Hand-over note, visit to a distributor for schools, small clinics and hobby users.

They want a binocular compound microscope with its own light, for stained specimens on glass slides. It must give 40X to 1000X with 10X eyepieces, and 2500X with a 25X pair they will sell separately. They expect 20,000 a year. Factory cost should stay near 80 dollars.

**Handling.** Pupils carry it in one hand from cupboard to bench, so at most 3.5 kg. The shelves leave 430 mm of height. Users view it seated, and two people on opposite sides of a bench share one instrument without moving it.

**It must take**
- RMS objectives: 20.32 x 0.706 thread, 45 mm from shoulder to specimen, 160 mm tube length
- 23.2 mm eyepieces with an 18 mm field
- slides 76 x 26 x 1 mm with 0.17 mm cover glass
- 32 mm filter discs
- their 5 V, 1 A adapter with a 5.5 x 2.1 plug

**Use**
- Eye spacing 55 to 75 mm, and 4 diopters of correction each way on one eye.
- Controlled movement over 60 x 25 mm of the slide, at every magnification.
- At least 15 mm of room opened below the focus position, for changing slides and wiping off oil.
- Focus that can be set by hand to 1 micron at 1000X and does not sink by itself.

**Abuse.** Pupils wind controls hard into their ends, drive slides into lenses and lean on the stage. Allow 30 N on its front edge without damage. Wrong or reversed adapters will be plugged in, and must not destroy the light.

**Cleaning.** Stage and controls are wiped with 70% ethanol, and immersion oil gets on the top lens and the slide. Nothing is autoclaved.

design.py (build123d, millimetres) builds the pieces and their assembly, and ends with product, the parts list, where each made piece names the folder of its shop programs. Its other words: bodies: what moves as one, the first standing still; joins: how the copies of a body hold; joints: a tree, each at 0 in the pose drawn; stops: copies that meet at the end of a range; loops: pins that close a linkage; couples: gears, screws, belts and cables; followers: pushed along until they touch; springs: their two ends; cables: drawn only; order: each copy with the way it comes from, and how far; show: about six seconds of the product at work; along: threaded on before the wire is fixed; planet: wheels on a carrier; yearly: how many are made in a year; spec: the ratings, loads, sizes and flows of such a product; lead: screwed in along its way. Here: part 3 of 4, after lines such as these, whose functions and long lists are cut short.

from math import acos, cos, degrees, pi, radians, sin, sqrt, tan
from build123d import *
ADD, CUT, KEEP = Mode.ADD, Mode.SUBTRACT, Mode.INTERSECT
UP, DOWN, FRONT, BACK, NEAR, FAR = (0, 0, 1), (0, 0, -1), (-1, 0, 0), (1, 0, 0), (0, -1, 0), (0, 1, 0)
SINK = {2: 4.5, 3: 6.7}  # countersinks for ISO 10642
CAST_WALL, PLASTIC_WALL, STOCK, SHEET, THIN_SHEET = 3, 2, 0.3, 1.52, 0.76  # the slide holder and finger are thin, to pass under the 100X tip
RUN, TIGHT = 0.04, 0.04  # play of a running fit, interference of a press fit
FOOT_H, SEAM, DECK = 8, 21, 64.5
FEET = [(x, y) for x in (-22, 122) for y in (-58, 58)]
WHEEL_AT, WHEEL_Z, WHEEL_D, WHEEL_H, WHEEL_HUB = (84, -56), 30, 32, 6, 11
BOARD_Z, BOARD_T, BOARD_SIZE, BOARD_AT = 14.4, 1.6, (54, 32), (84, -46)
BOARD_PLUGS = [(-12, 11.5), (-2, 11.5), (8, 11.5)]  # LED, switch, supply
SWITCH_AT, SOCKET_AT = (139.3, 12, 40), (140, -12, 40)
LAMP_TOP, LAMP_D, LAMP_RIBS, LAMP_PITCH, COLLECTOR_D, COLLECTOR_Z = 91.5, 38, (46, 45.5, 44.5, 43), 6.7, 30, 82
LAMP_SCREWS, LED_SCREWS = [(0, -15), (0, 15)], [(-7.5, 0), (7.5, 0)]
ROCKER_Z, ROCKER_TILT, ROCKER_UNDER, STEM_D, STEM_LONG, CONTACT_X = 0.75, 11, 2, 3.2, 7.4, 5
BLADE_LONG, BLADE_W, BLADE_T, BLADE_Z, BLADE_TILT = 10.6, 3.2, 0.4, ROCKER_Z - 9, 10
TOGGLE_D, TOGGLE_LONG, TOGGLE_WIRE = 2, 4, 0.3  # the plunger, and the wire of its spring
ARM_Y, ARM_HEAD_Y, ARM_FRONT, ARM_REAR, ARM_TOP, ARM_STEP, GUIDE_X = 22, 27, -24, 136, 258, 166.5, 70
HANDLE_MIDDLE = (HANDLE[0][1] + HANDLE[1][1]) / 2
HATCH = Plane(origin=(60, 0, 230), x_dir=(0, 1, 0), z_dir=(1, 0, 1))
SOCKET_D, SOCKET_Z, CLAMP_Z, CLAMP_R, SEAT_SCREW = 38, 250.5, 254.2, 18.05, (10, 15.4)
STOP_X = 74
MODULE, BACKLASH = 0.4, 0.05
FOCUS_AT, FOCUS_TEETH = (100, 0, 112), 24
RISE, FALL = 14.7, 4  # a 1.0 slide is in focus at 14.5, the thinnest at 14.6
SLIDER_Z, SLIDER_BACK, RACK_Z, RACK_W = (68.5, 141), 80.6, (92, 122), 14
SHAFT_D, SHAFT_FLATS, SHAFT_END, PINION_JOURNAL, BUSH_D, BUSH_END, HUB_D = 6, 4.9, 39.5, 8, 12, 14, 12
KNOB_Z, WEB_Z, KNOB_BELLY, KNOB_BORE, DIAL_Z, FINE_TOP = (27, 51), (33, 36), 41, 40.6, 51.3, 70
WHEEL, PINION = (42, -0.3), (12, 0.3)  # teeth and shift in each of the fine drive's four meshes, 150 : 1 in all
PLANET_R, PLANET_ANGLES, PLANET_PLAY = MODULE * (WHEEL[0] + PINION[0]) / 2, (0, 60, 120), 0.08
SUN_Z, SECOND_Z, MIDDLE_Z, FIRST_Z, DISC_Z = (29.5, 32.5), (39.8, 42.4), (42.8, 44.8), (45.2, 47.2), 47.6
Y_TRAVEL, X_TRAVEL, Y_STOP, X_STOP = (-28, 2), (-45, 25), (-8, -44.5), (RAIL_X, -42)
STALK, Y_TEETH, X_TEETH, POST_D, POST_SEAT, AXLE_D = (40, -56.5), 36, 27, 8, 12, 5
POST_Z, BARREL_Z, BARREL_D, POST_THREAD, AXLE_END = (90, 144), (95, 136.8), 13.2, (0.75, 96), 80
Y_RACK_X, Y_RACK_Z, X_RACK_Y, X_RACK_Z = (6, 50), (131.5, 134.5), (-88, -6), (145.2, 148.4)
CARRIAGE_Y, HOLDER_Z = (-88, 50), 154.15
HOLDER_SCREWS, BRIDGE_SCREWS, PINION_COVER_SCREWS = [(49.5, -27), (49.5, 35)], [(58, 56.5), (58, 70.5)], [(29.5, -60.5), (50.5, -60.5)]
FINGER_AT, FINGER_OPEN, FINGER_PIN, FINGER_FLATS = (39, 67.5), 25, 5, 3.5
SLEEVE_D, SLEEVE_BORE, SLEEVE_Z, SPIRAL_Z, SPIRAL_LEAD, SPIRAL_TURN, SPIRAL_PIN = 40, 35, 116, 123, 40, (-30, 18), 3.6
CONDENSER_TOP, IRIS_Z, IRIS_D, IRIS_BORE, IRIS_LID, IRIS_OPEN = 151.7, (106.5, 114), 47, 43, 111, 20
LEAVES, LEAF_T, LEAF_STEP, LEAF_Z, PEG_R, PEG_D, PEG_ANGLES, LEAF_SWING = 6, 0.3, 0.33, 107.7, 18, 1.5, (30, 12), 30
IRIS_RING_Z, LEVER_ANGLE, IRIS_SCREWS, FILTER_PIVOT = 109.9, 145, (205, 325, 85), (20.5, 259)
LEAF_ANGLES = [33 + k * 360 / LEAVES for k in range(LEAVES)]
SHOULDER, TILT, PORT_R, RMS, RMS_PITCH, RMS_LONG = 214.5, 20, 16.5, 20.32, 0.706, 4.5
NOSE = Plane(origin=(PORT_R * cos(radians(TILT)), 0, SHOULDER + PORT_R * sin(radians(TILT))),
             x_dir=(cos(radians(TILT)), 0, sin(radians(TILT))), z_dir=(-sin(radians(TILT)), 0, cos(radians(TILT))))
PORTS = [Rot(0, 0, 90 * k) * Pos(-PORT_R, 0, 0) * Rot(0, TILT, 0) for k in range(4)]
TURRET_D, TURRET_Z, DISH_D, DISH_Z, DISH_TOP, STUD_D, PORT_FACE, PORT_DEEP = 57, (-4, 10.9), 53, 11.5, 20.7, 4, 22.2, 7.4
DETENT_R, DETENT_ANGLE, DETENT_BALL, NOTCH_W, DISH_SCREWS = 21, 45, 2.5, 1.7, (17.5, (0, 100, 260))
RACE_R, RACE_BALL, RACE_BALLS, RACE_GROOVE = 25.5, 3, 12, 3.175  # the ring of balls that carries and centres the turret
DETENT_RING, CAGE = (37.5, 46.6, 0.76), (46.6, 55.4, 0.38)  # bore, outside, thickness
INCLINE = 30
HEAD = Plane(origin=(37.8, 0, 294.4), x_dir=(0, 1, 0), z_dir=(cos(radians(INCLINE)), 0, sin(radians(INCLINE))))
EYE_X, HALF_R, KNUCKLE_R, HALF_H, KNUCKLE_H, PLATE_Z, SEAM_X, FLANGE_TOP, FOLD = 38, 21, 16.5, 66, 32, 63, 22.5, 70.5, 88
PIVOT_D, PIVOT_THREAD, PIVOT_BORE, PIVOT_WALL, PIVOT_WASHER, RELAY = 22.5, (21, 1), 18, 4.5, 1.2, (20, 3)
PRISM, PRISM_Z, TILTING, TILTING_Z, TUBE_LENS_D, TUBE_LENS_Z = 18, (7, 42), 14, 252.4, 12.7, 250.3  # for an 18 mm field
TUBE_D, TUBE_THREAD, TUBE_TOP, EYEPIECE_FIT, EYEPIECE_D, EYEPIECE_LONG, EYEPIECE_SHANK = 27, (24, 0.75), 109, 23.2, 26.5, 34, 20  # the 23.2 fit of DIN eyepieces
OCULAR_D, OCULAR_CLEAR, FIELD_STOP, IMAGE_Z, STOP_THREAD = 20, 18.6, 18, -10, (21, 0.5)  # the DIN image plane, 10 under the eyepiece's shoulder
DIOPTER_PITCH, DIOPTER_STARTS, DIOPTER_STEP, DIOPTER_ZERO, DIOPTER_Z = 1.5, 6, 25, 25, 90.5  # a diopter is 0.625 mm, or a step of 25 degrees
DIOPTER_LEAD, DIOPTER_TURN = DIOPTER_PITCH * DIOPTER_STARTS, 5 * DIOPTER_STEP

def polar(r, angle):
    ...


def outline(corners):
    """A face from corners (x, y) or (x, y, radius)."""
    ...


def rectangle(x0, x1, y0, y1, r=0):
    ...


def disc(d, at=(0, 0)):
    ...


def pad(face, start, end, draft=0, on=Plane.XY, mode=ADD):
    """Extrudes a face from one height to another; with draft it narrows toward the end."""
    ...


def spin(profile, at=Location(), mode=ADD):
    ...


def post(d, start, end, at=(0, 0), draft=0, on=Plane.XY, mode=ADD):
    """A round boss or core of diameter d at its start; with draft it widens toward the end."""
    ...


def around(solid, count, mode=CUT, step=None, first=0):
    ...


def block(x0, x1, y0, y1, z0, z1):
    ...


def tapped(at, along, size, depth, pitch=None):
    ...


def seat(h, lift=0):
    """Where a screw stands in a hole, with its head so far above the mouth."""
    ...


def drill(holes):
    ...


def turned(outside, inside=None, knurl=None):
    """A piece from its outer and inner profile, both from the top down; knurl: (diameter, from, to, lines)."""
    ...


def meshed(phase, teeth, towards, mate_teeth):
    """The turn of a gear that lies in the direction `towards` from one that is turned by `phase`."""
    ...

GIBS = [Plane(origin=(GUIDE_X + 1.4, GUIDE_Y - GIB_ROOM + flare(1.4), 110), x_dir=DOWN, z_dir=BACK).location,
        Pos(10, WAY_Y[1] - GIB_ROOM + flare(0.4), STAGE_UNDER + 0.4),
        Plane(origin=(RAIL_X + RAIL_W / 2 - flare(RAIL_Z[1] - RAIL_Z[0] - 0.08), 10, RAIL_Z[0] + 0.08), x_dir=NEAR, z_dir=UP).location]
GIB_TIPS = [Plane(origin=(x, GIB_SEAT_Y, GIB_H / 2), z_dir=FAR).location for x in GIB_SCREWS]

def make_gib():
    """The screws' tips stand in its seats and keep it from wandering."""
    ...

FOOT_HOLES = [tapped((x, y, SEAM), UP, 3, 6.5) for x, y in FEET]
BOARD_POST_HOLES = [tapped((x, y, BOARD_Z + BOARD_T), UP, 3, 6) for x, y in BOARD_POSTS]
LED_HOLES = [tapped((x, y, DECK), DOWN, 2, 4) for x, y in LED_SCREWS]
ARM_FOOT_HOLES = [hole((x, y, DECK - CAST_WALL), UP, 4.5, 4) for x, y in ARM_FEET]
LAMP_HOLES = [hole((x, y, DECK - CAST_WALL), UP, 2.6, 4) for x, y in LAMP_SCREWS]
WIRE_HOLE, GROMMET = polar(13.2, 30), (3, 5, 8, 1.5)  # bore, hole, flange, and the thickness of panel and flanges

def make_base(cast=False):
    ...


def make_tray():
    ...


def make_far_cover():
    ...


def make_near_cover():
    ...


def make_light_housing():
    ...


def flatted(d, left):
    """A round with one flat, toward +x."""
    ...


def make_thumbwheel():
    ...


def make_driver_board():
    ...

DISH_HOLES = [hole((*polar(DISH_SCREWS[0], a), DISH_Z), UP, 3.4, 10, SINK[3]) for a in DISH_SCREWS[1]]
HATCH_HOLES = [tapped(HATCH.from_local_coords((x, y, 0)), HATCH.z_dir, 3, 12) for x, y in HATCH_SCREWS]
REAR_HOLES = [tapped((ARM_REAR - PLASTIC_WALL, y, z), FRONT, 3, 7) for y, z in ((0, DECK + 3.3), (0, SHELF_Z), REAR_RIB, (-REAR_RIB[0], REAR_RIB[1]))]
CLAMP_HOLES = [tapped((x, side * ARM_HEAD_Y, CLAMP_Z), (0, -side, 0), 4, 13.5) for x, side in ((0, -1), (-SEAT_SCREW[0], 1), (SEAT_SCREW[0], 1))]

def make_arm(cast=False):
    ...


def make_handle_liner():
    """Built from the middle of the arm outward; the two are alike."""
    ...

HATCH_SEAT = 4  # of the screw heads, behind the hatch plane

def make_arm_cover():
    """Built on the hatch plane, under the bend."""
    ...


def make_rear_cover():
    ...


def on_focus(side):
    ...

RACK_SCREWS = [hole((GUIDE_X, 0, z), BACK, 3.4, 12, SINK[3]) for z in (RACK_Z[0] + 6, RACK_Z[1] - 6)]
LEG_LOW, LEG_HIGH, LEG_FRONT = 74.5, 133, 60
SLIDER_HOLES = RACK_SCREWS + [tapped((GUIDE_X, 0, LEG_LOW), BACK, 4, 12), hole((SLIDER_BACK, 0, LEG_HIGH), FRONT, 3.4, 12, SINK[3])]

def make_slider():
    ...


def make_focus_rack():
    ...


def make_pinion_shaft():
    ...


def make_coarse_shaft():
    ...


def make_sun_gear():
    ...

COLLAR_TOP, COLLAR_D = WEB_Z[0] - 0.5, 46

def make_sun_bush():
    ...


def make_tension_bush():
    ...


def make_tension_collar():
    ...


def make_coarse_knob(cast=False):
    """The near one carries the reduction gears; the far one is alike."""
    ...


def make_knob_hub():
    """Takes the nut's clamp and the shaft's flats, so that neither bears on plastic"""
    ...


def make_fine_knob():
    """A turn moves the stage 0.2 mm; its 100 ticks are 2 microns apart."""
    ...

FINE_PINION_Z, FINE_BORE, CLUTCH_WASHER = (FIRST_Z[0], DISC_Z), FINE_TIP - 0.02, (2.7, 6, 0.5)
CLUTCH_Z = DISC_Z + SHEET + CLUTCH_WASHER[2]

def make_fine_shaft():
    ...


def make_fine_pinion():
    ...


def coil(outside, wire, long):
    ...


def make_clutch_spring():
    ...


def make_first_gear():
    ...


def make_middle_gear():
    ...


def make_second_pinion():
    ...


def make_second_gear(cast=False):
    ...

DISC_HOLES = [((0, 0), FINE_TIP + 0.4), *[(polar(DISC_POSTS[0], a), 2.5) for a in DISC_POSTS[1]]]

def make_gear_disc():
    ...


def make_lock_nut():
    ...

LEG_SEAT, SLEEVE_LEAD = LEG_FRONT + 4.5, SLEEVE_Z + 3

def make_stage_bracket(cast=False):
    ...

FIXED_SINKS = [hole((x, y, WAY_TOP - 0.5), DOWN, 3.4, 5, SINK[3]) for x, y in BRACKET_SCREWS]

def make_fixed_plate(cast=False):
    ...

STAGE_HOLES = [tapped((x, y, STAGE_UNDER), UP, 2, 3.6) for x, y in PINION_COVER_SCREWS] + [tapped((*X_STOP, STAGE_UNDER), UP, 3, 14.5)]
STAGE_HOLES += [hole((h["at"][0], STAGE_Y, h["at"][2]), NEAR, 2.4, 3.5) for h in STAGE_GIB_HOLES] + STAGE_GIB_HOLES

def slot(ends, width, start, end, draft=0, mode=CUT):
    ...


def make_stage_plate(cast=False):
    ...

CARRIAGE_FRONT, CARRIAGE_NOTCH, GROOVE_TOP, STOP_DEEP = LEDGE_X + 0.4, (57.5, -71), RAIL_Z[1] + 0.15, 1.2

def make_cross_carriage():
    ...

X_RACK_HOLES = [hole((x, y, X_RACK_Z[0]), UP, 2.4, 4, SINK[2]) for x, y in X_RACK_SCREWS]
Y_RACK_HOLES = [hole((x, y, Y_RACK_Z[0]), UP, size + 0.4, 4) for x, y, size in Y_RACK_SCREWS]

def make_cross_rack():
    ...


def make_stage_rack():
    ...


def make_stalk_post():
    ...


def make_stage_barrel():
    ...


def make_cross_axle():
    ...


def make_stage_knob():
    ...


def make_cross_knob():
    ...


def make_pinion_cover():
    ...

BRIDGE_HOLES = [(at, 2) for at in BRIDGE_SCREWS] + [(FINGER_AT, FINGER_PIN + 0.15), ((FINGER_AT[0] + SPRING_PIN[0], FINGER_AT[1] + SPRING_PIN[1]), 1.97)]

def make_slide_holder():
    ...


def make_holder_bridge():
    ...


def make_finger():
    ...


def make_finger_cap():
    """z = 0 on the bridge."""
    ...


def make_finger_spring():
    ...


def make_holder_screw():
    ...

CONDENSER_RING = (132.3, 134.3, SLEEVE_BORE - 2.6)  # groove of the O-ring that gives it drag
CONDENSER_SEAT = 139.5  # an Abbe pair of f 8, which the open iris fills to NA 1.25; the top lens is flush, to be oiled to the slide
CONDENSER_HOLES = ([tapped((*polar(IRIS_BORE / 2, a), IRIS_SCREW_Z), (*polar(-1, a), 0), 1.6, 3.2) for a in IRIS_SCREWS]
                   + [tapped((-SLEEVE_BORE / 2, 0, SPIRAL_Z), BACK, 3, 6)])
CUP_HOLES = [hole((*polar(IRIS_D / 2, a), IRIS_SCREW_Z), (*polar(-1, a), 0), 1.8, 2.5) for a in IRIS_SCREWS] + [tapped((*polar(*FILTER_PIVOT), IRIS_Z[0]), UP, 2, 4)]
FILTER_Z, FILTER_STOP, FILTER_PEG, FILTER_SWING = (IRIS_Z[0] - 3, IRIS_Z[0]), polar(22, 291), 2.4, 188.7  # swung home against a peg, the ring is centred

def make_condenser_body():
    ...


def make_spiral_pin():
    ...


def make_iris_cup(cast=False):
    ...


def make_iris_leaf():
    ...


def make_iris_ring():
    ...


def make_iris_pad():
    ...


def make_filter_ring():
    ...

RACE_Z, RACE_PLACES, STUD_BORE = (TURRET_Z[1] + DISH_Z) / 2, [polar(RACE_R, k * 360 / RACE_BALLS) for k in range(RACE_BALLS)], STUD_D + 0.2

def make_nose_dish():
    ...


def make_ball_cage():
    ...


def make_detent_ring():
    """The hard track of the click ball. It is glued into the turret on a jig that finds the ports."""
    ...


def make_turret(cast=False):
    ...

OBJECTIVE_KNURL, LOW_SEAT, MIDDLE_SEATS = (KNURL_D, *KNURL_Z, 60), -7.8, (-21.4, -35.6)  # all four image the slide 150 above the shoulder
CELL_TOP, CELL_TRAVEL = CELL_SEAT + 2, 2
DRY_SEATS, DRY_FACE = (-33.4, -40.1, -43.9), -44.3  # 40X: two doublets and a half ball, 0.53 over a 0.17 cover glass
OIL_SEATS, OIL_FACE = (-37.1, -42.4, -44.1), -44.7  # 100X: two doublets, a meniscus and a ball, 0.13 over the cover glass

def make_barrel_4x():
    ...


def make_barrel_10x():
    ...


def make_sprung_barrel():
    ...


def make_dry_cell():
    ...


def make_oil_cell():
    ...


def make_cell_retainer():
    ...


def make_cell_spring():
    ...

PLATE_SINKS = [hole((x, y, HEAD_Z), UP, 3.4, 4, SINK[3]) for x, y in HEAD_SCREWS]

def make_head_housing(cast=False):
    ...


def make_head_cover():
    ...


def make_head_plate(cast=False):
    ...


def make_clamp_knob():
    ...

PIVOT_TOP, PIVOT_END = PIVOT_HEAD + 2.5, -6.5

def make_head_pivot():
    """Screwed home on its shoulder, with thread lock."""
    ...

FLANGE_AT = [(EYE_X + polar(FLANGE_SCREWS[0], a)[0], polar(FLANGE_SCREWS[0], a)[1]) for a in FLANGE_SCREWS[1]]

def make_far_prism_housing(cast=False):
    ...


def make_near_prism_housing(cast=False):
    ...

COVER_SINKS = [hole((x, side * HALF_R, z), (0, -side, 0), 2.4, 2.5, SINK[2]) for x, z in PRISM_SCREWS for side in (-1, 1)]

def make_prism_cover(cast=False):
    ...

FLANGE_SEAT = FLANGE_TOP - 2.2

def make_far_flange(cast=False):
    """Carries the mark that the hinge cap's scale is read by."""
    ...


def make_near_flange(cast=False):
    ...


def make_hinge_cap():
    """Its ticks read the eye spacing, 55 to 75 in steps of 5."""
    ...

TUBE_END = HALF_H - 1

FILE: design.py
TUBE_FOOT = [(TUBE_D, FLANGE_TOP), (22.9, FLANGE_TOP), (22.9, FLANGE_TOP - 1.3), (TUBE_THREAD[0], FLANGE_TOP - 1.3), (TUBE_THREAD[0], TUBE_END + 0.5), (23, TUBE_END)]
DIOPTER_LIP, DIOPTER_TRAVEL = TUBE_TOP - 3.5, DIOPTER_LEAD * DIOPTER_TURN / 360
DIOPTER_END, DIOPTER_NUT = DIOPTER_LIP - 3.2, (DIOPTER_Z + 3.5, DIOPTER_LIP - 3.15)
DIOPTER_STOP = tapped((*polar(15.5, 272.5), DIOPTER_Z - 0.2), (*polar(-1, 272.5), 0), 2, 3.6)  # its screw runs in a groove of the tube, whose walls end the travel
DIOPTER_GROOVE = [DIOPTER_STOP["at"][2] + way * (DIOPTER_TRAVEL + 1) for way in (-1, 1)]
HELIX_TIP, HELIX_ANGLE = 0.52, 30  # trapezoidal thread
TUBE_HELIX, RING_HELIX = (TUBE_D, 25.3, DIOPTER_GROOVE[1], DIOPTER_END), (25.5, 27.2, *DIOPTER_NUT)  # crest, root, from, to


def tube_bore(top):
    return [(EYEPIECE_FIT + 0.6, top), (EYEPIECE_FIT, top - 0.3), (EYEPIECE_FIT, TUBE_TOP - 27), (20, TUBE_TOP - 27), (20, TUBE_END)]


FIXED_TUBE = ([(28.8, TUBE_TOP), (29.6, TUBE_TOP - 0.4), (29.6, TUBE_TOP - 17), (TUBE_D, TUBE_TOP - 17), *TUBE_FOOT], tube_bore(TUBE_TOP))
DIOPTER_TUBE = ([(25.2, DIOPTER_END), (TUBE_D, DIOPTER_END - 0.9), (TUBE_D, DIOPTER_GROOVE[1]), (25, DIOPTER_GROOVE[1]), (25, DIOPTER_GROOVE[0]), (TUBE_D, DIOPTER_GROOVE[0]), *TUBE_FOOT],
                tube_bore(DIOPTER_END))
DIOPTER_RING = ([(33, TUBE_TOP), (34, TUBE_TOP - 0.5), (34, TUBE_TOP - 7), (31, TUBE_TOP - 7), (31, DIOPTER_Z - 2)],
                [(EYEPIECE_FIT, TUBE_TOP), (EYEPIECE_FIT, DIOPTER_LIP), (27.4, DIOPTER_LIP), (27.4, DIOPTER_NUT[1]), (RING_HELIX[0], DIOPTER_NUT[1]), (RING_HELIX[0], DIOPTER_NUT[0]),
                 (27.4, DIOPTER_NUT[0]), (27.4, DIOPTER_Z - 2)],
                (34, TUBE_TOP - 7, TUBE_TOP - 0.5, 80))
LOCK_HOLE = tapped((*polar(17, 130), TUBE_TOP - 1.8), (*polar(-1, 130), 0), 2, 6.5)
DIOPTER_TICKS = (15.9, 1.191, 3, [DIOPTER_ZERO + DIOPTER_STEP * k for k in range(-5, 6)])  # radius of the cutter's path, cutter, length, angles
DIOPTER_MARK = (DIOPTER_GROOVE[0] - 3, DIOPTER_GROOVE[0] + 1, 0.2)  # from, to, depth


def make_fixed_tube():
    return turned(*FIXED_TUBE)


def helicoid(crest, root, low, high):
    """One groove of the diopter thread."""
    deep = 1.1 * (crest - root) / 2
    wide = HELIX_TIP / 2 + abs(deep) * tan(radians(HELIX_ANGLE / 2))
    section = outline([(root / 2, -HELIX_TIP / 2), (root / 2, HELIX_TIP / 2), (root / 2 + deep, wide), (root / 2 + deep, -wide)]).moved(Plane.XZ.location)
    groove = Solid.sweep(section, Wire([Edge.make_helix(DIOPTER_LEAD, high - low + 2, root / 2)]), is_frenet=True)
    start = low - 1
    return groove.moved(Pos(0, 0, start) * Rot(0, 0, 360 * (start - DIOPTER_Z - (root > crest) * DIOPTER_PITCH / 2) / DIOPTER_LEAD))


def make_diopter_tube():
    low, high, deep = DIOPTER_MARK
    with BuildPart() as mark:
        slot([(low, 0), (high, 0)], DIOPTER_TICKS[1], TUBE_D / 2 - deep, TUBE_D, mode=ADD)
    with BuildPart() as tube:
        add(turned(*DIOPTER_TUBE))
        around(helicoid(*TUBE_HELIX), DIOPTER_STARTS)
        add(mark.part.moved(Plane(origin=(0, 0, 0), x_dir=UP, z_dir=(*polar(1, DIOPTER_ZERO), 0)).location), mode=CUT)
    return tube.part


def make_diopter_ring():
    r, d, long, angles = DIOPTER_TICKS
    with BuildPart() as collar:
        add(turned(*DIOPTER_RING))
        around(helicoid(*RING_HELIX), DIOPTER_STARTS)
        add([Solid.make_cylinder(d / 2, long).moved(Pos(*polar(r, a), DIOPTER_Z - 2)) for a in angles], mode=CUT)
        drill([LOCK_HOLE, DIOPTER_STOP])
    return collar.part


EYE_LENS_Z, SPACER_LONG, LENS_RIM, EYEPIECE_END = 26.5, 13, (4, 2), EYEPIECE_SHANK + 3  # z = 0 at the eyepiece's shoulder; f 25
FIELD_LENS_Z = EYE_LENS_Z - LENS_RIM[0] - SPACER_LONG - LENS_RIM[1]
EYEPIECE = ([(EYEPIECE_D - 1, EYEPIECE_LONG), (EYEPIECE_D, EYEPIECE_LONG - 0.5), (EYEPIECE_D, 0), (EYEPIECE_FIT - RUN, 0), (EYEPIECE_FIT - RUN, 0.4 - EYEPIECE_SHANK), (EYEPIECE_FIT - 0.8, -EYEPIECE_SHANK)],
            [(16, EYEPIECE_LONG), (16, EYE_LENS_Z), (OCULAR_D + 0.1, EYE_LENS_Z), (OCULAR_D + 0.1, 8 - EYEPIECE_SHANK), (20.5, 8 - EYEPIECE_SHANK), (20.5, 6 - EYEPIECE_SHANK),
             (STOP_THREAD[0], 6 - EYEPIECE_SHANK), (STOP_THREAD[0], -EYEPIECE_SHANK)])
STOP_KNURL = (22.6, -EYEPIECE_END, -0.2 - EYEPIECE_SHANK, 56)
FIELD_SLEEVE = [(OCULAR_D - 0.1, FIELD_LENS_Z), (OCULAR_D - 0.1, 4.5 - EYEPIECE_SHANK), (STOP_THREAD[0], 4 - EYEPIECE_SHANK), (STOP_THREAD[0], 1.1 - EYEPIECE_SHANK),
                (20.3, 1.1 - EYEPIECE_SHANK), (20.3, -0.2 - EYEPIECE_SHANK), (STOP_KNURL[0], STOP_KNURL[2]), (STOP_KNURL[0], STOP_KNURL[1])]
FIELD_EDGE = [(OCULAR_CLEAR, FIELD_LENS_Z), (OCULAR_CLEAR, IMAGE_Z + 0.4), (FIELD_STOP, IMAGE_Z + 0.1), (FIELD_STOP, IMAGE_Z - 0.1), (OCULAR_CLEAR, IMAGE_Z - 0.4), (OCULAR_CLEAR, -EYEPIECE_END)]


def make_eyepiece_barrel():
    return turned(*EYEPIECE)


def make_lens_spacer():
    return ring(OCULAR_CLEAR, OCULAR_D, SPACER_LONG)


def make_field_stop():
    return turned(FIELD_SLEEVE, FIELD_EDGE, STOP_KNURL)


# Bought parts, to their outside sizes
def ring(bore, d, high):
    return turned([(d, high), (d, 0)], [(bore, high), (bore, 0)])


def screw(head, size, long):
    """Origin on the face that bears; a countersunk or set screw has it on its top."""
    d, high = {"pan": {1.6: (3.2, 1.3), 2: (4, 1.6), 2.2: (4.2, 1.8), 2.5: (5, 2.1), 3: (5.6, 2.4)}, "cap": {2: (3.8, 2), 3: (5.5, 3), 4: (7, 4)}, "sunk": {s: (k, 0) for s, k in SINK.items()}}.get(head, {}).get(size, (size, 0))
    top = {"pan": [(0.6 * d, high), (d, 0.45 * high), (d, 0), (size, 0)], "cap": [(d, high), (d, 0), (size, 0)], "sunk": [(d, 0), (size, (size - d) / 2)], "set": [(size, 0)]}[head]
    with BuildPart() as part:
        add(turned(top + [(size, 0.12 * size - long), (0.76 * size, -long)]))
        if head == "pan":
            around(block(-0.25 * d, 0.25 * d, -0.06 * d, 0.06 * d, 0.3 * high, high), 2, step=90)
        else:
            pad(outline([polar(0.29 * size if head == "set" else 0.4 * size, 60 * k) for k in range(6)]), high, high - 0.5 * size, mode=CUT)
    return part.part


def lens(d, rim, above, below=0):
    """A lens with a flat land on both sides of its rim; z = 0 on the lower land. A hollow face has a negative height."""
    clear = d - min(1.4, 0.2 * d)
    with BuildPart() as glass:
        post(d, 0, rim)
        for sag, z, way in ((above, rim, 1), (below, 0, -1)):
            if sag:
                r = (clear ** 2 / 4 + sag ** 2) / (2 * sag)
                add(Solid.make_sphere(abs(r)).moved(Pos(0, 0, z + way * (sag - r)) * Rot(90, 0, 0)) & block(-d, d, -d, d, *sorted((z, z + 2 * way * sag))), mode=ADD if sag > 0 else CUT)
    return glass.part


def ball_lens(r, thick, nose=None):
    """A half ball on a flat face at z = 0; nose: diameter and length of a step ground on that face."""
    with BuildPart() as glass:
        add(Solid.make_sphere(r, angle1=0).moved(Pos(0, 0, thick - r)))
        if thick > r:
            post(2 * r, 0, thick - r)
        if nose:
            pad(disc(3 * r) - disc(nose[0]), 0, nose[1], mode=CUT)
    return glass.part


def make_tilting_prism():
    """The beam is reflected at the slope, then at the silvered side, and leaves square through the slope."""
    with BuildPart() as prism:
        pad(outline([(-TILTING / 2, 0), (TILTING / 2, 0), (-TILTING / 2, TILTING / tan(radians(INCLINE)))]), -TILTING / 2, TILTING / 2, on=Plane.XZ)
    return prism.part


def make_prism_bar(splits):
    """Sends the beam sideways by the eye offset: a rhomb, or a splitter cemented to one, with a cube that gives both eyes the same length of glass."""
    with BuildPart() as prism:
        pad(outline([(-PRISM / 2, 0), (EYE_X - PRISM / 2, 0), (EYE_X + PRISM / 2, PRISM), (-PRISM / 2 if splits else PRISM / 2, PRISM)]), -PRISM / 2, PRISM / 2, on=Plane.XZ)
        if splits:
            add(block(EYE_X - PRISM / 2, EYE_X + PRISM / 2, -PRISM / 2, PRISM / 2, PRISM, 2 * PRISM))
    return prism.part


def make_nut(size, across, high):
    with BuildPart() as nut:
        pad(outline([polar(across / sqrt(3), 60 * k) for k in range(6)]) - disc(size), 0, high)
    return nut.part

def make_o_ring():
    with BuildPart() as seal:
        Torus((SLEEVE_BORE + CONDENSER_RING[2]) / 4, 0.75)
    return seal.part


def make_foot():
    return turned([(15, 0), (12.5, -FOOT_H)], [(3.3, 0), (3.3, -2.2), (6.8, -2.2), (6.8, -FOOT_H)])


def make_grommet():
    bore, neck, flange, t = GROMMET
    return turned([(flange, t, 0.6), (flange, 0), (neck, 0), (neck, -t), (flange, -t), (flange, -2 * t, 0.6)], [(bore, t), (bore, -2 * t)])


def make_turret_stud():
    with BuildPart() as stud:
        add(turned([(7, 3), (7, 0), (STUD_D - 0.03, 0), (STUD_D - 0.03, -16), (3, -16), (3, -22)]))
        pad(outline([polar(1.15, 60 * k) for k in range(6)]), 3, 1, mode=CUT)
    return stud.part


def make_plunger_body():
    return turned([(3.4, 0), (4, -0.3), (4, -8.7), (3.4, -9)], [(2.6, 0), (2.6, -5.5), (0, -5.5), (0, -9)])


def make_ball(d):
    with BuildPart() as ball:
        Sphere(d / 2)
    return ball.part


def make_plunger_ball():
    with BuildPart() as ball:
        with Locations((0, 0, -0.45)):
            Sphere(DETENT_BALL / 2)
    return ball.part


def make_led():
    with BuildPart() as star:
        pad(outline([polar(11, 60 * k) for k in range(6)]), 0, 1.6)
        spin([(0, 1.6), (8, 1.6), (8, 4), (5.6, 4), (5.6, 6.9, 2.7), (0, 6.9)])
        for at in LED_SCREWS:
            post(2.4, 0, 1.6, at, mode=CUT)
    return star.part


def make_pot_body():
    with BuildPart() as body:
        add(block(-4.75, 4.75, -6.5, 4.85, 0, 10))
        add(ring(6.05, 7, 5).moved(Pos(0, 0, 10)))
    return body.part


def make_pot_shaft():
    with BuildPart() as shaft:
        post(6, 10, 18)
        pad(flatted(6, 4.5), 18, 25)
    return shaft.part


TOGGLE_REACH = ((ROCKER_Z - BLADE_Z) * cos(radians(BLADE_TILT)) - BLADE_T - TOGGLE_D / 2) / cos(radians(ROCKER_TILT + BLADE_TILT)) + TOGGLE_D / 2  # from the pivot to the plunger's tip
TOGGLE_FITTED = TOGGLE_REACH - TOGGLE_LONG


def make_switch_housing():
    """The rocker lands on the ledges of its well. The blade rocks on the middle terminal, between a rest and the outer terminal."""
    well, floor, side = 5.6, -9.5, BLADE_W / 2 + 0.2
    ledge = lambda x: (x, ROCKER_Z - ROCKER_UNDER / cos(radians(ROCKER_TILT)) - abs(x) * tan(radians(ROCKER_TILT)))
    land = lambda x: (x, BLADE_Z - abs(x) * tan(radians(BLADE_TILT)))
    with BuildPart() as housing:
        pad(rectangle(-7.5, 7.5, -5.25, 5.25, 1), 0, 1.5)
        add([block(-6.6, 6.6, -4.1, 4.1, -10.5, 0), *[block(x - 0.4, x + 0.4, -1.4, 1.4, -16.5, -10.5) for x in (0, CONTACT_X)]])
        for way in (-1, 1):
            pad(outline([(way * 6.6, -1.9), (way * 7.3, -2.4), (way * 6.6, -6.8)]), -1.9, 1.9, on=Plane.XZ)
        pad(outline([(-well, 1.5), ledge(-well), ledge(0), ledge(well), (well, 1.5)]), -3.4, 3.4, on=Plane.XZ, mode=CUT)
        add(block(-well, well, -side, side, floor, 0), mode=CUT)
        add(block(-0.6, 0.6, -side - 0.8, side + 0.8, BLADE_Z - 0.2, 0), mode=CUT)  # grooves for the blade's ears
        pad(outline([(-0.4, floor), (0, BLADE_Z), (0.4, floor)]), -1.4, 1.4, on=Plane.XZ)
        for x in (-CONTACT_X, CONTACT_X):
            pad(outline([(x - 0.4, floor), land(x - 0.4), land(x + 0.4), (x + 0.4, floor)]), -1.4, 1.4, on=Plane.XZ)
        post(1.3, -3.85, 3.85, (0, ROCKER_Z), on=Plane.XZ, mode=CUT)
    return housing.part


def make_switch_rocker():
    with BuildPart() as rocker:
        pad((disc(10.9) & outline([(0, 1), (6, 2.2), (6, -ROCKER_UNDER), (-6, -ROCKER_UNDER), (-6, 2.2)])).faces()[0], -3.25, 3.25, on=Plane.XZ)
        post(1.2, -3.8, 3.8, on=Plane.XZ)
        post(STEM_D, -STEM_LONG, 0)
        post(TOGGLE_D + 0.1, -STEM_LONG, 0, mode=CUT)
    return rocker.part


def make_switch_plunger():
    with BuildPart() as plunger:
        post(TOGGLE_D, TOGGLE_D / 2 - TOGGLE_LONG, 0)
        with Locations((0, 0, TOGGLE_D / 2 - TOGGLE_LONG)):
            Sphere(TOGGLE_D / 2)
    return plunger.part


def make_switch_spring():
    return coil(TOGGLE_D, TOGGLE_WIRE, TOGGLE_FITTED)


def make_switch_blade():
    with BuildPart() as blade:
        pad(rectangle(-BLADE_LONG / 2, BLADE_LONG / 2, -BLADE_W / 2, BLADE_W / 2), 0, BLADE_T)
        pad(rectangle(-0.5, 0.5, -BLADE_W / 2 - 0.8, BLADE_W / 2 + 0.8), 0, BLADE_T)
    return blade.part


def make_socket():
    return turned([(10, 2), (10, 0), (8, 0), (8, -8), (6.5, -8), (6.5, -13)], [(5.7, 2), (5.7, -7), (0, -7), (0, -13)])


# Where things sit
NEAR_SIDE, FAR_SIDE, UPSIDE_DOWN = on_focus(-1), on_focus(1), Rot(180, 0, 0)
SIDES = [NEAR_SIDE, FAR_SIDE]
SECOND_TURN = meshed(0, WHEEL[0], PLANET_ANGLES[0], PINION[0])
MIDDLE_TURN = meshed(SECOND_TURN, WHEEL[0], PLANET_ANGLES[0] + 120, PINION[0])
FIRST_TURN = meshed(MIDDLE_TURN, WHEEL[0], PLANET_ANGLES[1] + 120, PINION[0])
FINE_TURN = meshed(FIRST_TURN, WHEEL[0], PLANET_ANGLES[2] + 180, PINION[0])
PLANETS = [NEAR_SIDE * Pos(*polar(PLANET_R, a)) for a in PLANET_ANGLES]
OIL, LOW, MIDDLE, HIGH = [NOSE.location * port for port in PORTS]
DETENT = NOSE.location * Pos(*polar(DETENT_R, DETENT_ANGLE))
BALL_Z = TURRET_Z[1] + sqrt(DETENT_BALL ** 2 - NOTCH_W ** 2) / 2
HOLDER_TOP = HOLDER_Z + THIN_SHEET
BRIDGE_TOP = HOLDER_TOP + SHEET
SPRING_AT = Pos(*FINGER_AT, BRIDGE_TOP + 0.6)
LEAF_AT = [Rot(0, 0, angle) * Pos(PEG_R, 0, LEAF_Z + 0.02 + k * LEAF_STEP) for k, angle in enumerate(LEAF_ANGLES)]
HINGE = HEAD.location
FAR_EYE, NEAR_EYE = HINGE * Pos(EYE_X, 0, 0), HINGE * Pos(-EYE_X, 0, 0)
HALVES, EYEPIECES = [HINGE, HINGE * Rot(0, 0, 180)], [eye * Pos(0, 0, TUBE_TOP) for eye in (FAR_EYE, NEAR_EYE)]
PIVOTS = [HINGE * UPSIDE_DOWN, HINGE * Pos(0, 0, KNUCKLE_H)]
POT = Pos(*WHEEL_AT, BOARD_Z + BOARD_T) * Rot(0, 0, 180)
SWITCH, SOCKET = Pos(SWITCH_AT) * Plane.YZ.location, Pos(SOCKET_AT) * Plane.YZ.location
ROCKER_AT, BLADE_AT = SWITCH * Pos(0, 0, ROCKER_Z) * Rot(0, ROCKER_TILT, 0), SWITCH * Pos(0, 0, BLADE_Z) * Rot(0, -BLADE_TILT, 0)
TOGGLE_AT = ROCKER_AT * Pos(0, 0, -TOGGLE_FITTED)


def copies(piece, places):
    return [place * piece for place in places]


def seats(holes, lift=0, frame=Location()):
    return [frame * seat(h, lift) for h in holes]


if __name__ == "__main__":
    assembly = Compound(children=[
        Location() * make_base(),  # Base-1
        Location() * make_near_cover(),  # Near side cover-1
        Location() * make_far_cover(),  # Far side cover-1
        Location() * make_tray(),  # Bottom tray-1
        *copies(make_foot(), [Pos(x, y, FOOT_H) for x, y in FEET]),  # Foot
        *copies(screw("pan", 3, 20), seats(FOOT_HOLES, SEAM - FOOT_H + 2.2)),  # Foot screw
        Location() * make_light_housing(),  # Light housing-1
        Pos(0, 0, COLLECTOR_Z) * lens(COLLECTOR_D, 2, 7),  # Collector lens-1
        *copies(screw("pan", 2.2, 9.5), seats(LAMP_HOLES)),  # Light housing screw
        Pos(*WIRE_HOLE, DECK - GROMMET[3]) * make_grommet(),  # Grommet-1
        Pos(0, 0, DECK) * make_led(),  # LED-1
        *copies(screw("pan", 2, 5), seats(LED_HOLES, 1.6)),  # LED screw
        Pos(*BOARD_AT, BOARD_Z) * make_driver_board(),  # Driver board-1
        *copies(screw("pan", 3, 6), seats(BOARD_POST_HOLES, BOARD_T)),  # Board screw
        POT * make_pot_body(),  # Potentiometer-1
        POT * make_pot_shaft(),  # Potentiometer shaft-1
        Pos(*WHEEL_AT, WHEEL_Z) * Rot(0, 0, 180) * make_thumbwheel(),  # Thumbwheel-1
        SWITCH * make_switch_housing(),  # Power switch-1
        ROCKER_AT * make_switch_rocker(),  # Switch rocker-1
        TOGGLE_AT * make_switch_spring(),  # Switch spring-1
        TOGGLE_AT * make_switch_plunger(),  # Switch plunger-1
        BLADE_AT * make_switch_blade(),  # Switch contact blade-1
        SOCKET * make_socket(),  # Power socket-1
        SOCKET * Pos(0, 0, -6.9) * make_nut(8, 13, 4),  # Socket nut-1
        Location() * make_arm(),  # Arm-1
        *copies(screw("cap", 4, 10), seats(ARM_FOOT_HOLES)),  # Arm screw
        *copies(make_handle_liner(), [Pos(-FOCUS_AT[0], 0, HANDLE_MIDDLE - FOCUS_AT[2]) * side for side in SIDES]),  # Handle liner
        HATCH.location * make_arm_cover(),  # Arm cover-1
        *copies(screw("pan", 3, 6), seats(HATCH_HOLES, -HATCH_SEAT)),  # Arm cover screw
        Location() * make_rear_cover(),  # Rear cover-1
        *copies(screw("pan", 3, 6), seats(REAR_HOLES, PLASTIC_WALL - 0.2)),  # Rear cover screw
        Pos(STOP_X, 0, SLIDER_Z[1] + RISE + 20) * screw("set", 3, 20),  # Focus stop screw-1
        Pos(STOP_X, 0, ARM_STEP) * make_lock_nut(),  # Lock nut-1
        Location() * make_slider(),  # Focus slider-1
        *copies(make_gib(), GIBS),  # Gib
        *copies(screw("set", 2, 4), [gib * tip * Pos(0, 0, 4) for gib in GIBS for tip in GIB_TIPS]),  # Gib screw, thread lock
        Location() * make_focus_rack(),  # Focus rack-1
        *copies(screw("sunk", 3, 16), seats(RACK_SCREWS + SLIDER_HOLES[-1:])),  # Slider screw
        NEAR_SIDE * make_pinion_shaft(),  # Pinion shaft-1
        NEAR_SIDE * make_coarse_shaft(),  # Coarse shaft-1
        NEAR_SIDE * make_sun_gear(),  # Sun gear-1
        NEAR_SIDE * make_sun_bush(),  # Sun gear bush-1
        FAR_SIDE * make_tension_bush(),  # Tension bush-1
        FAR_SIDE * make_tension_collar(),  # Tension collar-1
        FAR_SIDE * Pos(0, 0, COLLAR_TOP) * ring(6.4, 12, 0.5),  # Tension wave washer-1
        *copies(make_coarse_knob(), SIDES),  # Coarse knob
        *copies(make_knob_hub(), SIDES),  # Knob hub
        *copies(make_nut(SHAFT_D, 10, 3), [side * Pos(0, 0, WEB_Z[1]) for side in SIDES]),  # Knob nut, thread lock
        PLANETS[0] * Rot(0, 0, SECOND_TURN) * make_second_gear(),  # Second planet gear-1
        PLANETS[0] * Rot(0, 0, SECOND_TURN) * make_second_pinion(),  # Second planet pinion-1
        PLANETS[1] * Rot(0, 0, MIDDLE_TURN) * make_middle_gear(),  # Middle planet gear-1
        PLANETS[2] * Rot(0, 0, FIRST_TURN) * make_first_gear(),  # First planet gear-1
        NEAR_SIDE * Pos(0, 0, DISC_Z) * make_gear_disc(),  # Gear disc-1
        *copies(screw("pan", 2.2, 6.5), [NEAR_SIDE * Pos(*at, DISC_Z + SHEET) for at, _ in DISC_HOLES[1:]]),  # Disc screw
        NEAR_SIDE * make_fine_shaft(),  # Fine shaft-1
        NEAR_SIDE * Rot(0, 0, FINE_TURN) * make_fine_pinion(),  # Fine pinion-1
        NEAR_SIDE * Pos(0, 0, DISC_Z + SHEET) * ring(*CLUTCH_WASHER),  # Clutch washer-1
        NEAR_SIDE * Pos(0, 0, CLUTCH_Z) * make_clutch_spring(),  # Clutch spring-1
        *copies(make_fine_knob(), SIDES),  # Fine knob
        Location() * make_stage_bracket(),  # Stage bracket-1
        Pos(LEG_SEAT, 0, LEG_LOW) * Rot(0, -90, 0) * screw("cap", 4, 12),  # Bracket screw-1
        Location() * make_fixed_plate(),  # Fixed plate-1
        *copies(screw("sunk", 3, 10), seats(FIXED_SINKS)),  # Fixed plate screw
        Location() * make_stage_rack(),  # Stage rack-1
        *copies(screw("pan", 2.5, 6), seats(Y_RACK_HOLES[:2])),  # Stage rack screw
        seat(Y_RACK_HOLES[2]) * ring(3.2, 7, 0.5),  # Stage rack washer-1
        seat(Y_RACK_HOLES[2], 0.5) * screw("cap", 3, 6),  # Stage rack cap screw-1
        Pos(*Y_STOP, Y_RACK_Z[1] + 0.1) * UPSIDE_DOWN * screw("set", 3, 6),  # Stage stop screw, thread lock-1
        Location() * make_stage_plate(),  # Stage plate-1
        Pos(*X_STOP, GROOVE_TOP + STOP_DEEP - 0.2 - 12) * UPSIDE_DOWN * screw("set", 3, 12),  # Cross stop screw, thread lock-1
        Location() * make_cross_carriage(),  # Cross carriage-1
        Location() * make_cross_rack(),  # Cross rack-1
        *copies(screw("sunk", 2, 6), seats(X_RACK_HOLES)),  # Cross rack screw
        Pos(*STALK) * make_stalk_post(),  # Stalk post-1
        Pos(*STALK) * make_stage_barrel(),  # Stage pinion-1
        Pos(*STALK) * make_stage_knob(),  # Stage knob-1
        Pos(*STALK, BARREL_Z[0] - 0.6) * ring(8.2, 14, 0.6),  # Stage wave washer-1
        Pos(*STALK, BARREL_Z[0] - 4.6) * make_nut(POST_D, 13, 4),  # Stalk nut, thread lock-1
        Pos(*STALK) * make_cross_axle(),  # Cross pinion-1
        Pos(*STALK, POST_Z[0] - 0.5) * ring(5.3, 10, 0.5),  # Cross wave washer-1
        Pos(*STALK) * make_cross_knob(),  # Cross knob-1
        Pos(*STALK, AXLE_END - 2) * UPSIDE_DOWN * screw("pan", 2, 6),  # Cross knob screw, nylon patch-1
        Location() * make_pinion_cover(),  # Pinion cover-1
        *copies(screw("pan", 2, 5), seats(STAGE_HOLES[:2], 2)),  # Pinion cover screw
        Pos(0, 0, HOLDER_Z) * make_slide_holder(),  # Slide holder-1
        *copies(make_holder_screw(), [Pos(*at, HOLDER_TOP) for at in HOLDER_SCREWS]),  # Holder thumbscrew
        Pos(0, 0, HOLDER_TOP) * make_holder_bridge(),  # Holder bridge-1
        *copies(screw("pan", 2, 3), [Pos(*at, HOLDER_Z) * UPSIDE_DOWN for at in BRIDGE_SCREWS]),  # Bridge screw
        Pos(*BRIDGE_HOLES[-1][0], HOLDER_TOP) * turned([(2, 3), (2, 0)]),  # Spring anchor pin-1
        Pos(*FINGER_AT, HOLDER_Z - 0.07) * make_finger(),  # Finger-1
        Pos(*FINGER_AT, BRIDGE_TOP) * make_finger_cap(),  # Finger cap-1
        SPRING_AT * make_finger_spring(),  # Finger spring-1
        Location() * make_condenser_body(),  # Condenser body-1
        Pos(0, 0, CONDENSER_TOP) * UPSIDE_DOWN * ball_lens(6, 8.5, (10, 1)),  # Condenser top lens-1
        Pos(0, 0, CONDENSER_SEAT - 2) * lens(22, 2, 3.5, 3.5),  # Condenser lens-1
        Pos(0, 0, sum(CONDENSER_RING[:2]) / 2) * make_o_ring(),  # Condenser O-ring-1
        seat(CONDENSER_HOLES[-1]) * make_spiral_pin(),  # Spiral pin-1
        Location() * make_iris_cup(),  # Iris cup-1
        *copies(make_iris_leaf(), LEAF_AT),  # Iris leaf
        Location() * make_iris_ring(),  # Iris ring-1
        Pos(0, 0, IRIS_LID - 0.35) * make_iris_pad(),  # Iris pad-1
        *copies(screw("pan", 1.6, 4), seats(CUP_HOLES[:3])),  # Iris screw
        Location() * make_filter_ring(),  # Filter ring-1
        Pos(*polar(*FILTER_PIVOT), FILTER_Z[0]) * ring(2.2, 5, 0.5),  # Filter wave washer-1
        seat(CUP_HOLES[-1], 3) * screw("pan", 2, 6),  # Filter screw, nylon patch-1
        NOSE.location * make_nose_dish(),  # Nose dish-1
        *copies(screw("sunk", 3, 16), seats(DISH_HOLES, 0, NOSE.location)),  # Dish screw
        DETENT * Pos(0, 0, BALL_Z - 0.65) * UPSIDE_DOWN * make_plunger_body(),  # Detent plunger, thread lock-1
        DETENT * Pos(0, 0, BALL_Z - 0.45) * UPSIDE_DOWN * make_plunger_ball(),  # Detent ball-1
        NOSE.location * make_turret(),  # Turret-1
        NOSE.location * Pos(0, 0, TURRET_Z[1] - DETENT_RING[2]) * make_detent_ring(),  # Detent ring-1
        NOSE.location * Pos(0, 0, TURRET_Z[1]) * make_ball_cage(),  # Ball cage-1
        *copies(make_ball(RACE_BALL), [NOSE.location * Pos(*at, RACE_Z) for at in RACE_PLACES]),  # Race ball
        NOSE.location * Pos(0, 0, TURRET_Z[0] - 0.5) * ring(4.3, 9, 0.5),  # Turret wave washer-1
        NOSE.location * Pos(0, 0, TURRET_Z[0] - 0.5) * UPSIDE_DOWN * make_turret_stud(),  # Turret stud, thread lock-1
        LOW * make_barrel_4x(),  # Objective barrel 4X-1
        MIDDLE * make_barrel_10x(),  # Objective barrel 10X-1
        *copies(make_sprung_barrel(), [OIL, HIGH]),  # Sprung objective barrel
        OIL * make_oil_cell(),  # Lens cell 100X-1
        HIGH * make_dry_cell(),  # Lens cell 40X-1
        *copies(make_cell_spring(), [port * Pos(0, 0, CELL_TOP) for port in (OIL, HIGH)]),  # Cell spring
        *copies(make_cell_retainer(), [OIL, HIGH]),  # Cell retainer
        *copies(lens(12.5, 3, 1), [LOW * Pos(0, 0, LOW_SEAT), MIDDLE * Pos(0, 0, MIDDLE_SEATS[0])]),  # Large doublet
        MIDDLE * Pos(0, 0, MIDDLE_SEATS[1]) * lens(8, 3, 0.8),  # Middle doublet-1
        *copies(lens(8, 3, 0.4), [OIL * Pos(0, 0, OIL_SEATS[0]), HIGH * Pos(0, 0, DRY_SEATS[0])]),  # Rear doublet
        *copies(lens(6, 2.5, 0.7), [OIL * Pos(0, 0, OIL_SEATS[1]), HIGH * Pos(0, 0, DRY_SEATS[1])]),  # Small doublet
        OIL * Pos(0, 0, OIL_SEATS[2]) * lens(4, 0.8, 0.8, -0.5),  # Meniscus lens-1
        OIL * Pos(0, 0, OIL_FACE) * ball_lens(0.7, 0.9),  # Front lens 100X-1
        HIGH * Pos(0, 0, DRY_FACE) * ball_lens(2, 2, (3, DRY_SEATS[2] - DRY_FACE)),  # Front lens 40X-1
        seat(CLAMP_HOLES[0], CLAMP_R + 30 - ARM_HEAD_Y) * screw("set", 4, 30),  # Head clamp screw-1
        seat(CLAMP_HOLES[0], CLAMP_R + 20 - ARM_HEAD_Y) * make_clamp_knob(),  # Clamp knob-1
        *copies(screw("set", 4, 10), seats(CLAMP_HOLES[1:], SEAT_SCREW[1] + 10 - ARM_HEAD_Y)),  # Head seat screw, thread lock
        Location() * make_head_housing(),  # Head housing-1
        Location() * make_head_cover(),  # Head cover-1
        Location() * make_head_plate(),  # Head plate-1
        *copies(screw("sunk", 3, 8), seats(PLATE_SINKS)),  # Head plate screw
        Pos(0, 0, TUBE_LENS_Z) * lens(TUBE_LENS_D, 1.7, 0, -0.3),  # Tube lens-1
        Pos(0, 0, TILTING_Z) * make_tilting_prism(),  # Tilting prism-1
        *copies(make_head_pivot(), PIVOTS),  # Head pivot
        PIVOTS[0] * Pos(0, 0, PIVOT_TOP - RELAY[1]) * lens(*RELAY, 0.8),  # Relay lens-1
        *copies(ring(22.8, 26.6, PIVOT_WASHER), [place * Pos(0, 0, PIVOT_WALL) for place in PIVOTS]),  # Hinge wave washer
        HINGE * make_far_prism_housing(),  # Far prism housing-1
        HINGE * make_near_prism_housing(),  # Near prism housing-1
        HALVES[0] * Pos(0, 0, PRISM_Z[0]) * make_prism_bar(True),  # Splitter prism-1
        HALVES[1] * Pos(0, 0, PRISM_Z[1]) * make_prism_bar(False),  # Rhomb prism-1
        *copies(make_prism_cover(), HALVES),  # Prism cover
        *copies(screw("sunk", 2, 5), [s for half in HALVES for s in seats(COVER_SINKS, 0, half)]),  # Prism cover screw
        FAR_EYE * make_far_flange(),  # Far tube flange-1
        NEAR_EYE * make_near_flange(),  # Near tube flange-1
        *copies(screw("cap", 2, 5), [HINGE * Pos(way * x, y, FLANGE_SEAT) for way in (1, -1) for x, y in FLANGE_AT]),  # Flange screw
        HINGE * make_hinge_cap(),  # Hinge cap-1
        FAR_EYE * make_fixed_tube(),  # Fixed tube-1
        NEAR_EYE * make_diopter_tube(),  # Diopter tube-1
        NEAR_EYE * make_diopter_ring(),  # Diopter ring-1
        NEAR_EYE * seat(LOCK_HOLE, -0.3) * screw("set", 2, 5),  # Eyepiece lock screw-1
        NEAR_EYE * seat(DIOPTER_STOP, 0.1) * screw("set", 2, 3),  # Diopter stop screw, thread lock-1
        *copies(make_eyepiece_barrel(), EYEPIECES),  # Eyepiece barrel
        *copies(lens(OCULAR_D, LENS_RIM[0], 0, 1.9), [e * Pos(0, 0, EYE_LENS_Z - LENS_RIM[0]) for e in EYEPIECES]),  # Eye lens
        *copies(make_lens_spacer(), [e * Pos(0, 0, FIELD_LENS_Z + LENS_RIM[1]) for e in EYEPIECES]),  # Lens spacer
        *copies(lens(OCULAR_D, LENS_RIM[1], 1.9), [e * Pos(0, 0, FIELD_LENS_Z) for e in EYEPIECES]),  # Field lens
        *copies(make_field_stop(), EYEPIECES),  # Field stop
    ])

def made(material, finish, *names):
    return {name: {"folder": name.lower().replace(" ", "_"), "material": material, "finish": finish, **({"threads": THREADS[name]} if name in THREADS else {})} for name in names}


def bought(what, finish, *names, **more):
    return {name: {"bought": what, "finish": finish, **more} for name in names}


def glass(name, what):
    return bought(what, "clear", name, material="glass")


def thread(d, pitch, start, end, male=True, at=(0, 0)):
    return {"male": male, "d": d, "pitch": pitch, "from": [*at, start], "to": [*at, end]}


def tap_thread(h):
    return {**thread(h["tap"], h["pitch"], 0, 0, False), "from": list(h["at"]), "to": point(seat(h, -h["tap_depth"]))}


def n(name, *numbers):
    """Copies 1 to n, or from one number to another."""
    first, last = numbers if len(numbers) == 2 else (1, *numbers)
    return [f"{name}-{k}" for k in range(first, last + 1)]


def one(*names):
    return [name if name[-1].isdigit() else f"{name}-1" for name in names]


def point(place, x=0, y=0, z=0):
    return [round(v, 3) for v in (place * Pos(x, y, z)).position]


def along(place, way=1):
    return [round(way * v, 5) for v in Plane(place).z_dir]


def put(names, way=None, travel=30):
    names = [names] if isinstance(names, str) and names[0] == "@" else one(names) if isinstance(names, str) else names
    return {"put": names, **({"from": list(way), "travel": travel} if way else {})}


def group(name, *steps):
    return {"group": name, "steps": list(steps)}


def joint(name, kind, on, moves, at, axis, span=None, **more):
    return {"name": name, "type": kind, "on": on, "moves": moves, "at": list(at), "axis": list(axis), **({"range": list(span)} if span else {}), **more}


def eyepiece(k):
    return [f"{name}-{k}" for name in ("Eyepiece barrel", "Eye lens", "Lens spacer", "Field lens", "Field stop")]


def sprung_objective(k, port, tip):
    down = along(port)
    return group(f"objective {k}", group(f"cell {k}", put(tip[0]), *[put(name, down) for name in tip[1:]]),
                 put(f"Sprung objective barrel-{k}"), put(f"@cell {k}", down, 55), put(f"Cell spring-{k}", down, 35), put(f"Cell retainer-{k}", down, 35))


def act(name, moved, span, grip, at, by, curve, hold="Base"):
    return {"act": name, "joint": moved, "from": span[0], "to": span[1], "grip": one(grip)[0], "at": list(at), "hold": one(hold)[0], "by": by, "curve": curve, "source": "worked"}


WHITE, BLUE, BLACK, BLACK_PAINT, BLACK_METAL, STEEL = "#dcdad6 paint", "#46587a plastic", "black plastic", "black paint", "black anodised", "zinc steel"
WAVE = {"material": "spring steel", "flexible": True}
POTENTIOMETER, ROCKER = "rotary potentiometer for boards, 9 mm, 1k linear, 6 mm D shaft", "snap-in rocker switch 15 x 10.5, 1-pole, 3 A, 3 N, with spring 0.3 x 2, free length 6.5, 8 active coils, 2.1 N/mm"
PLUNGER, GIB_SCREW = "ball plunger M4 x 9, slot, steel, 4 to 9 N", "Gib screw, thread lock"
LIFT_RATE, Y_RATE, X_RATE = [pi * MODULE * teeth / 360 for teeth in (FOCUS_TEETH, Y_TEETH, X_TEETH)]  # mm a degree
COARSE_TURN, Y_TURN, X_TURN = [[t / rate for t in travel] for travel, rate in (((-FALL, RISE), LIFT_RATE), (Y_TRAVEL, Y_RATE), (X_TRAVEL, X_RATE))]
FINE_FEED = 360 * (PINION[0] / WHEEL[0]) ** 4  # degrees of the pinion shaft to a turn of the fine knobs
SIGHT, BACKWARD, NOSE_DOWN = along(HINGE), along(HINGE, -1), along(NOSE.location, -1)
HEAD_UP = [round(v, 5) for v in HEAD.y_dir]
OIL_TIP = one("Lens cell 100X", "Front lens 100X", "Meniscus lens", "Small doublet-1", "Rear doublet-1")
DRY_TIP = one("Lens cell 40X", "Front lens 40X", "Small doublet-2", "Rear doublet-2")
BOARD_PADS = [(BOARD_AT[0] + x + pin, BOARD_AT[1] + y, BOARD_Z + BOARD_T) for x, y in BOARD_PLUGS for pin in (0, 2.5)]  # LED -, LED +, switch, switch, supply +, supply -

# Threads between made pieces
RMS_THREAD, TUBE_SCREW = thread(RMS, RMS_PITCH, 1.1, RMS_LONG), thread(*TUBE_THREAD, TUBE_END, FLANGE_TOP - 1.3)
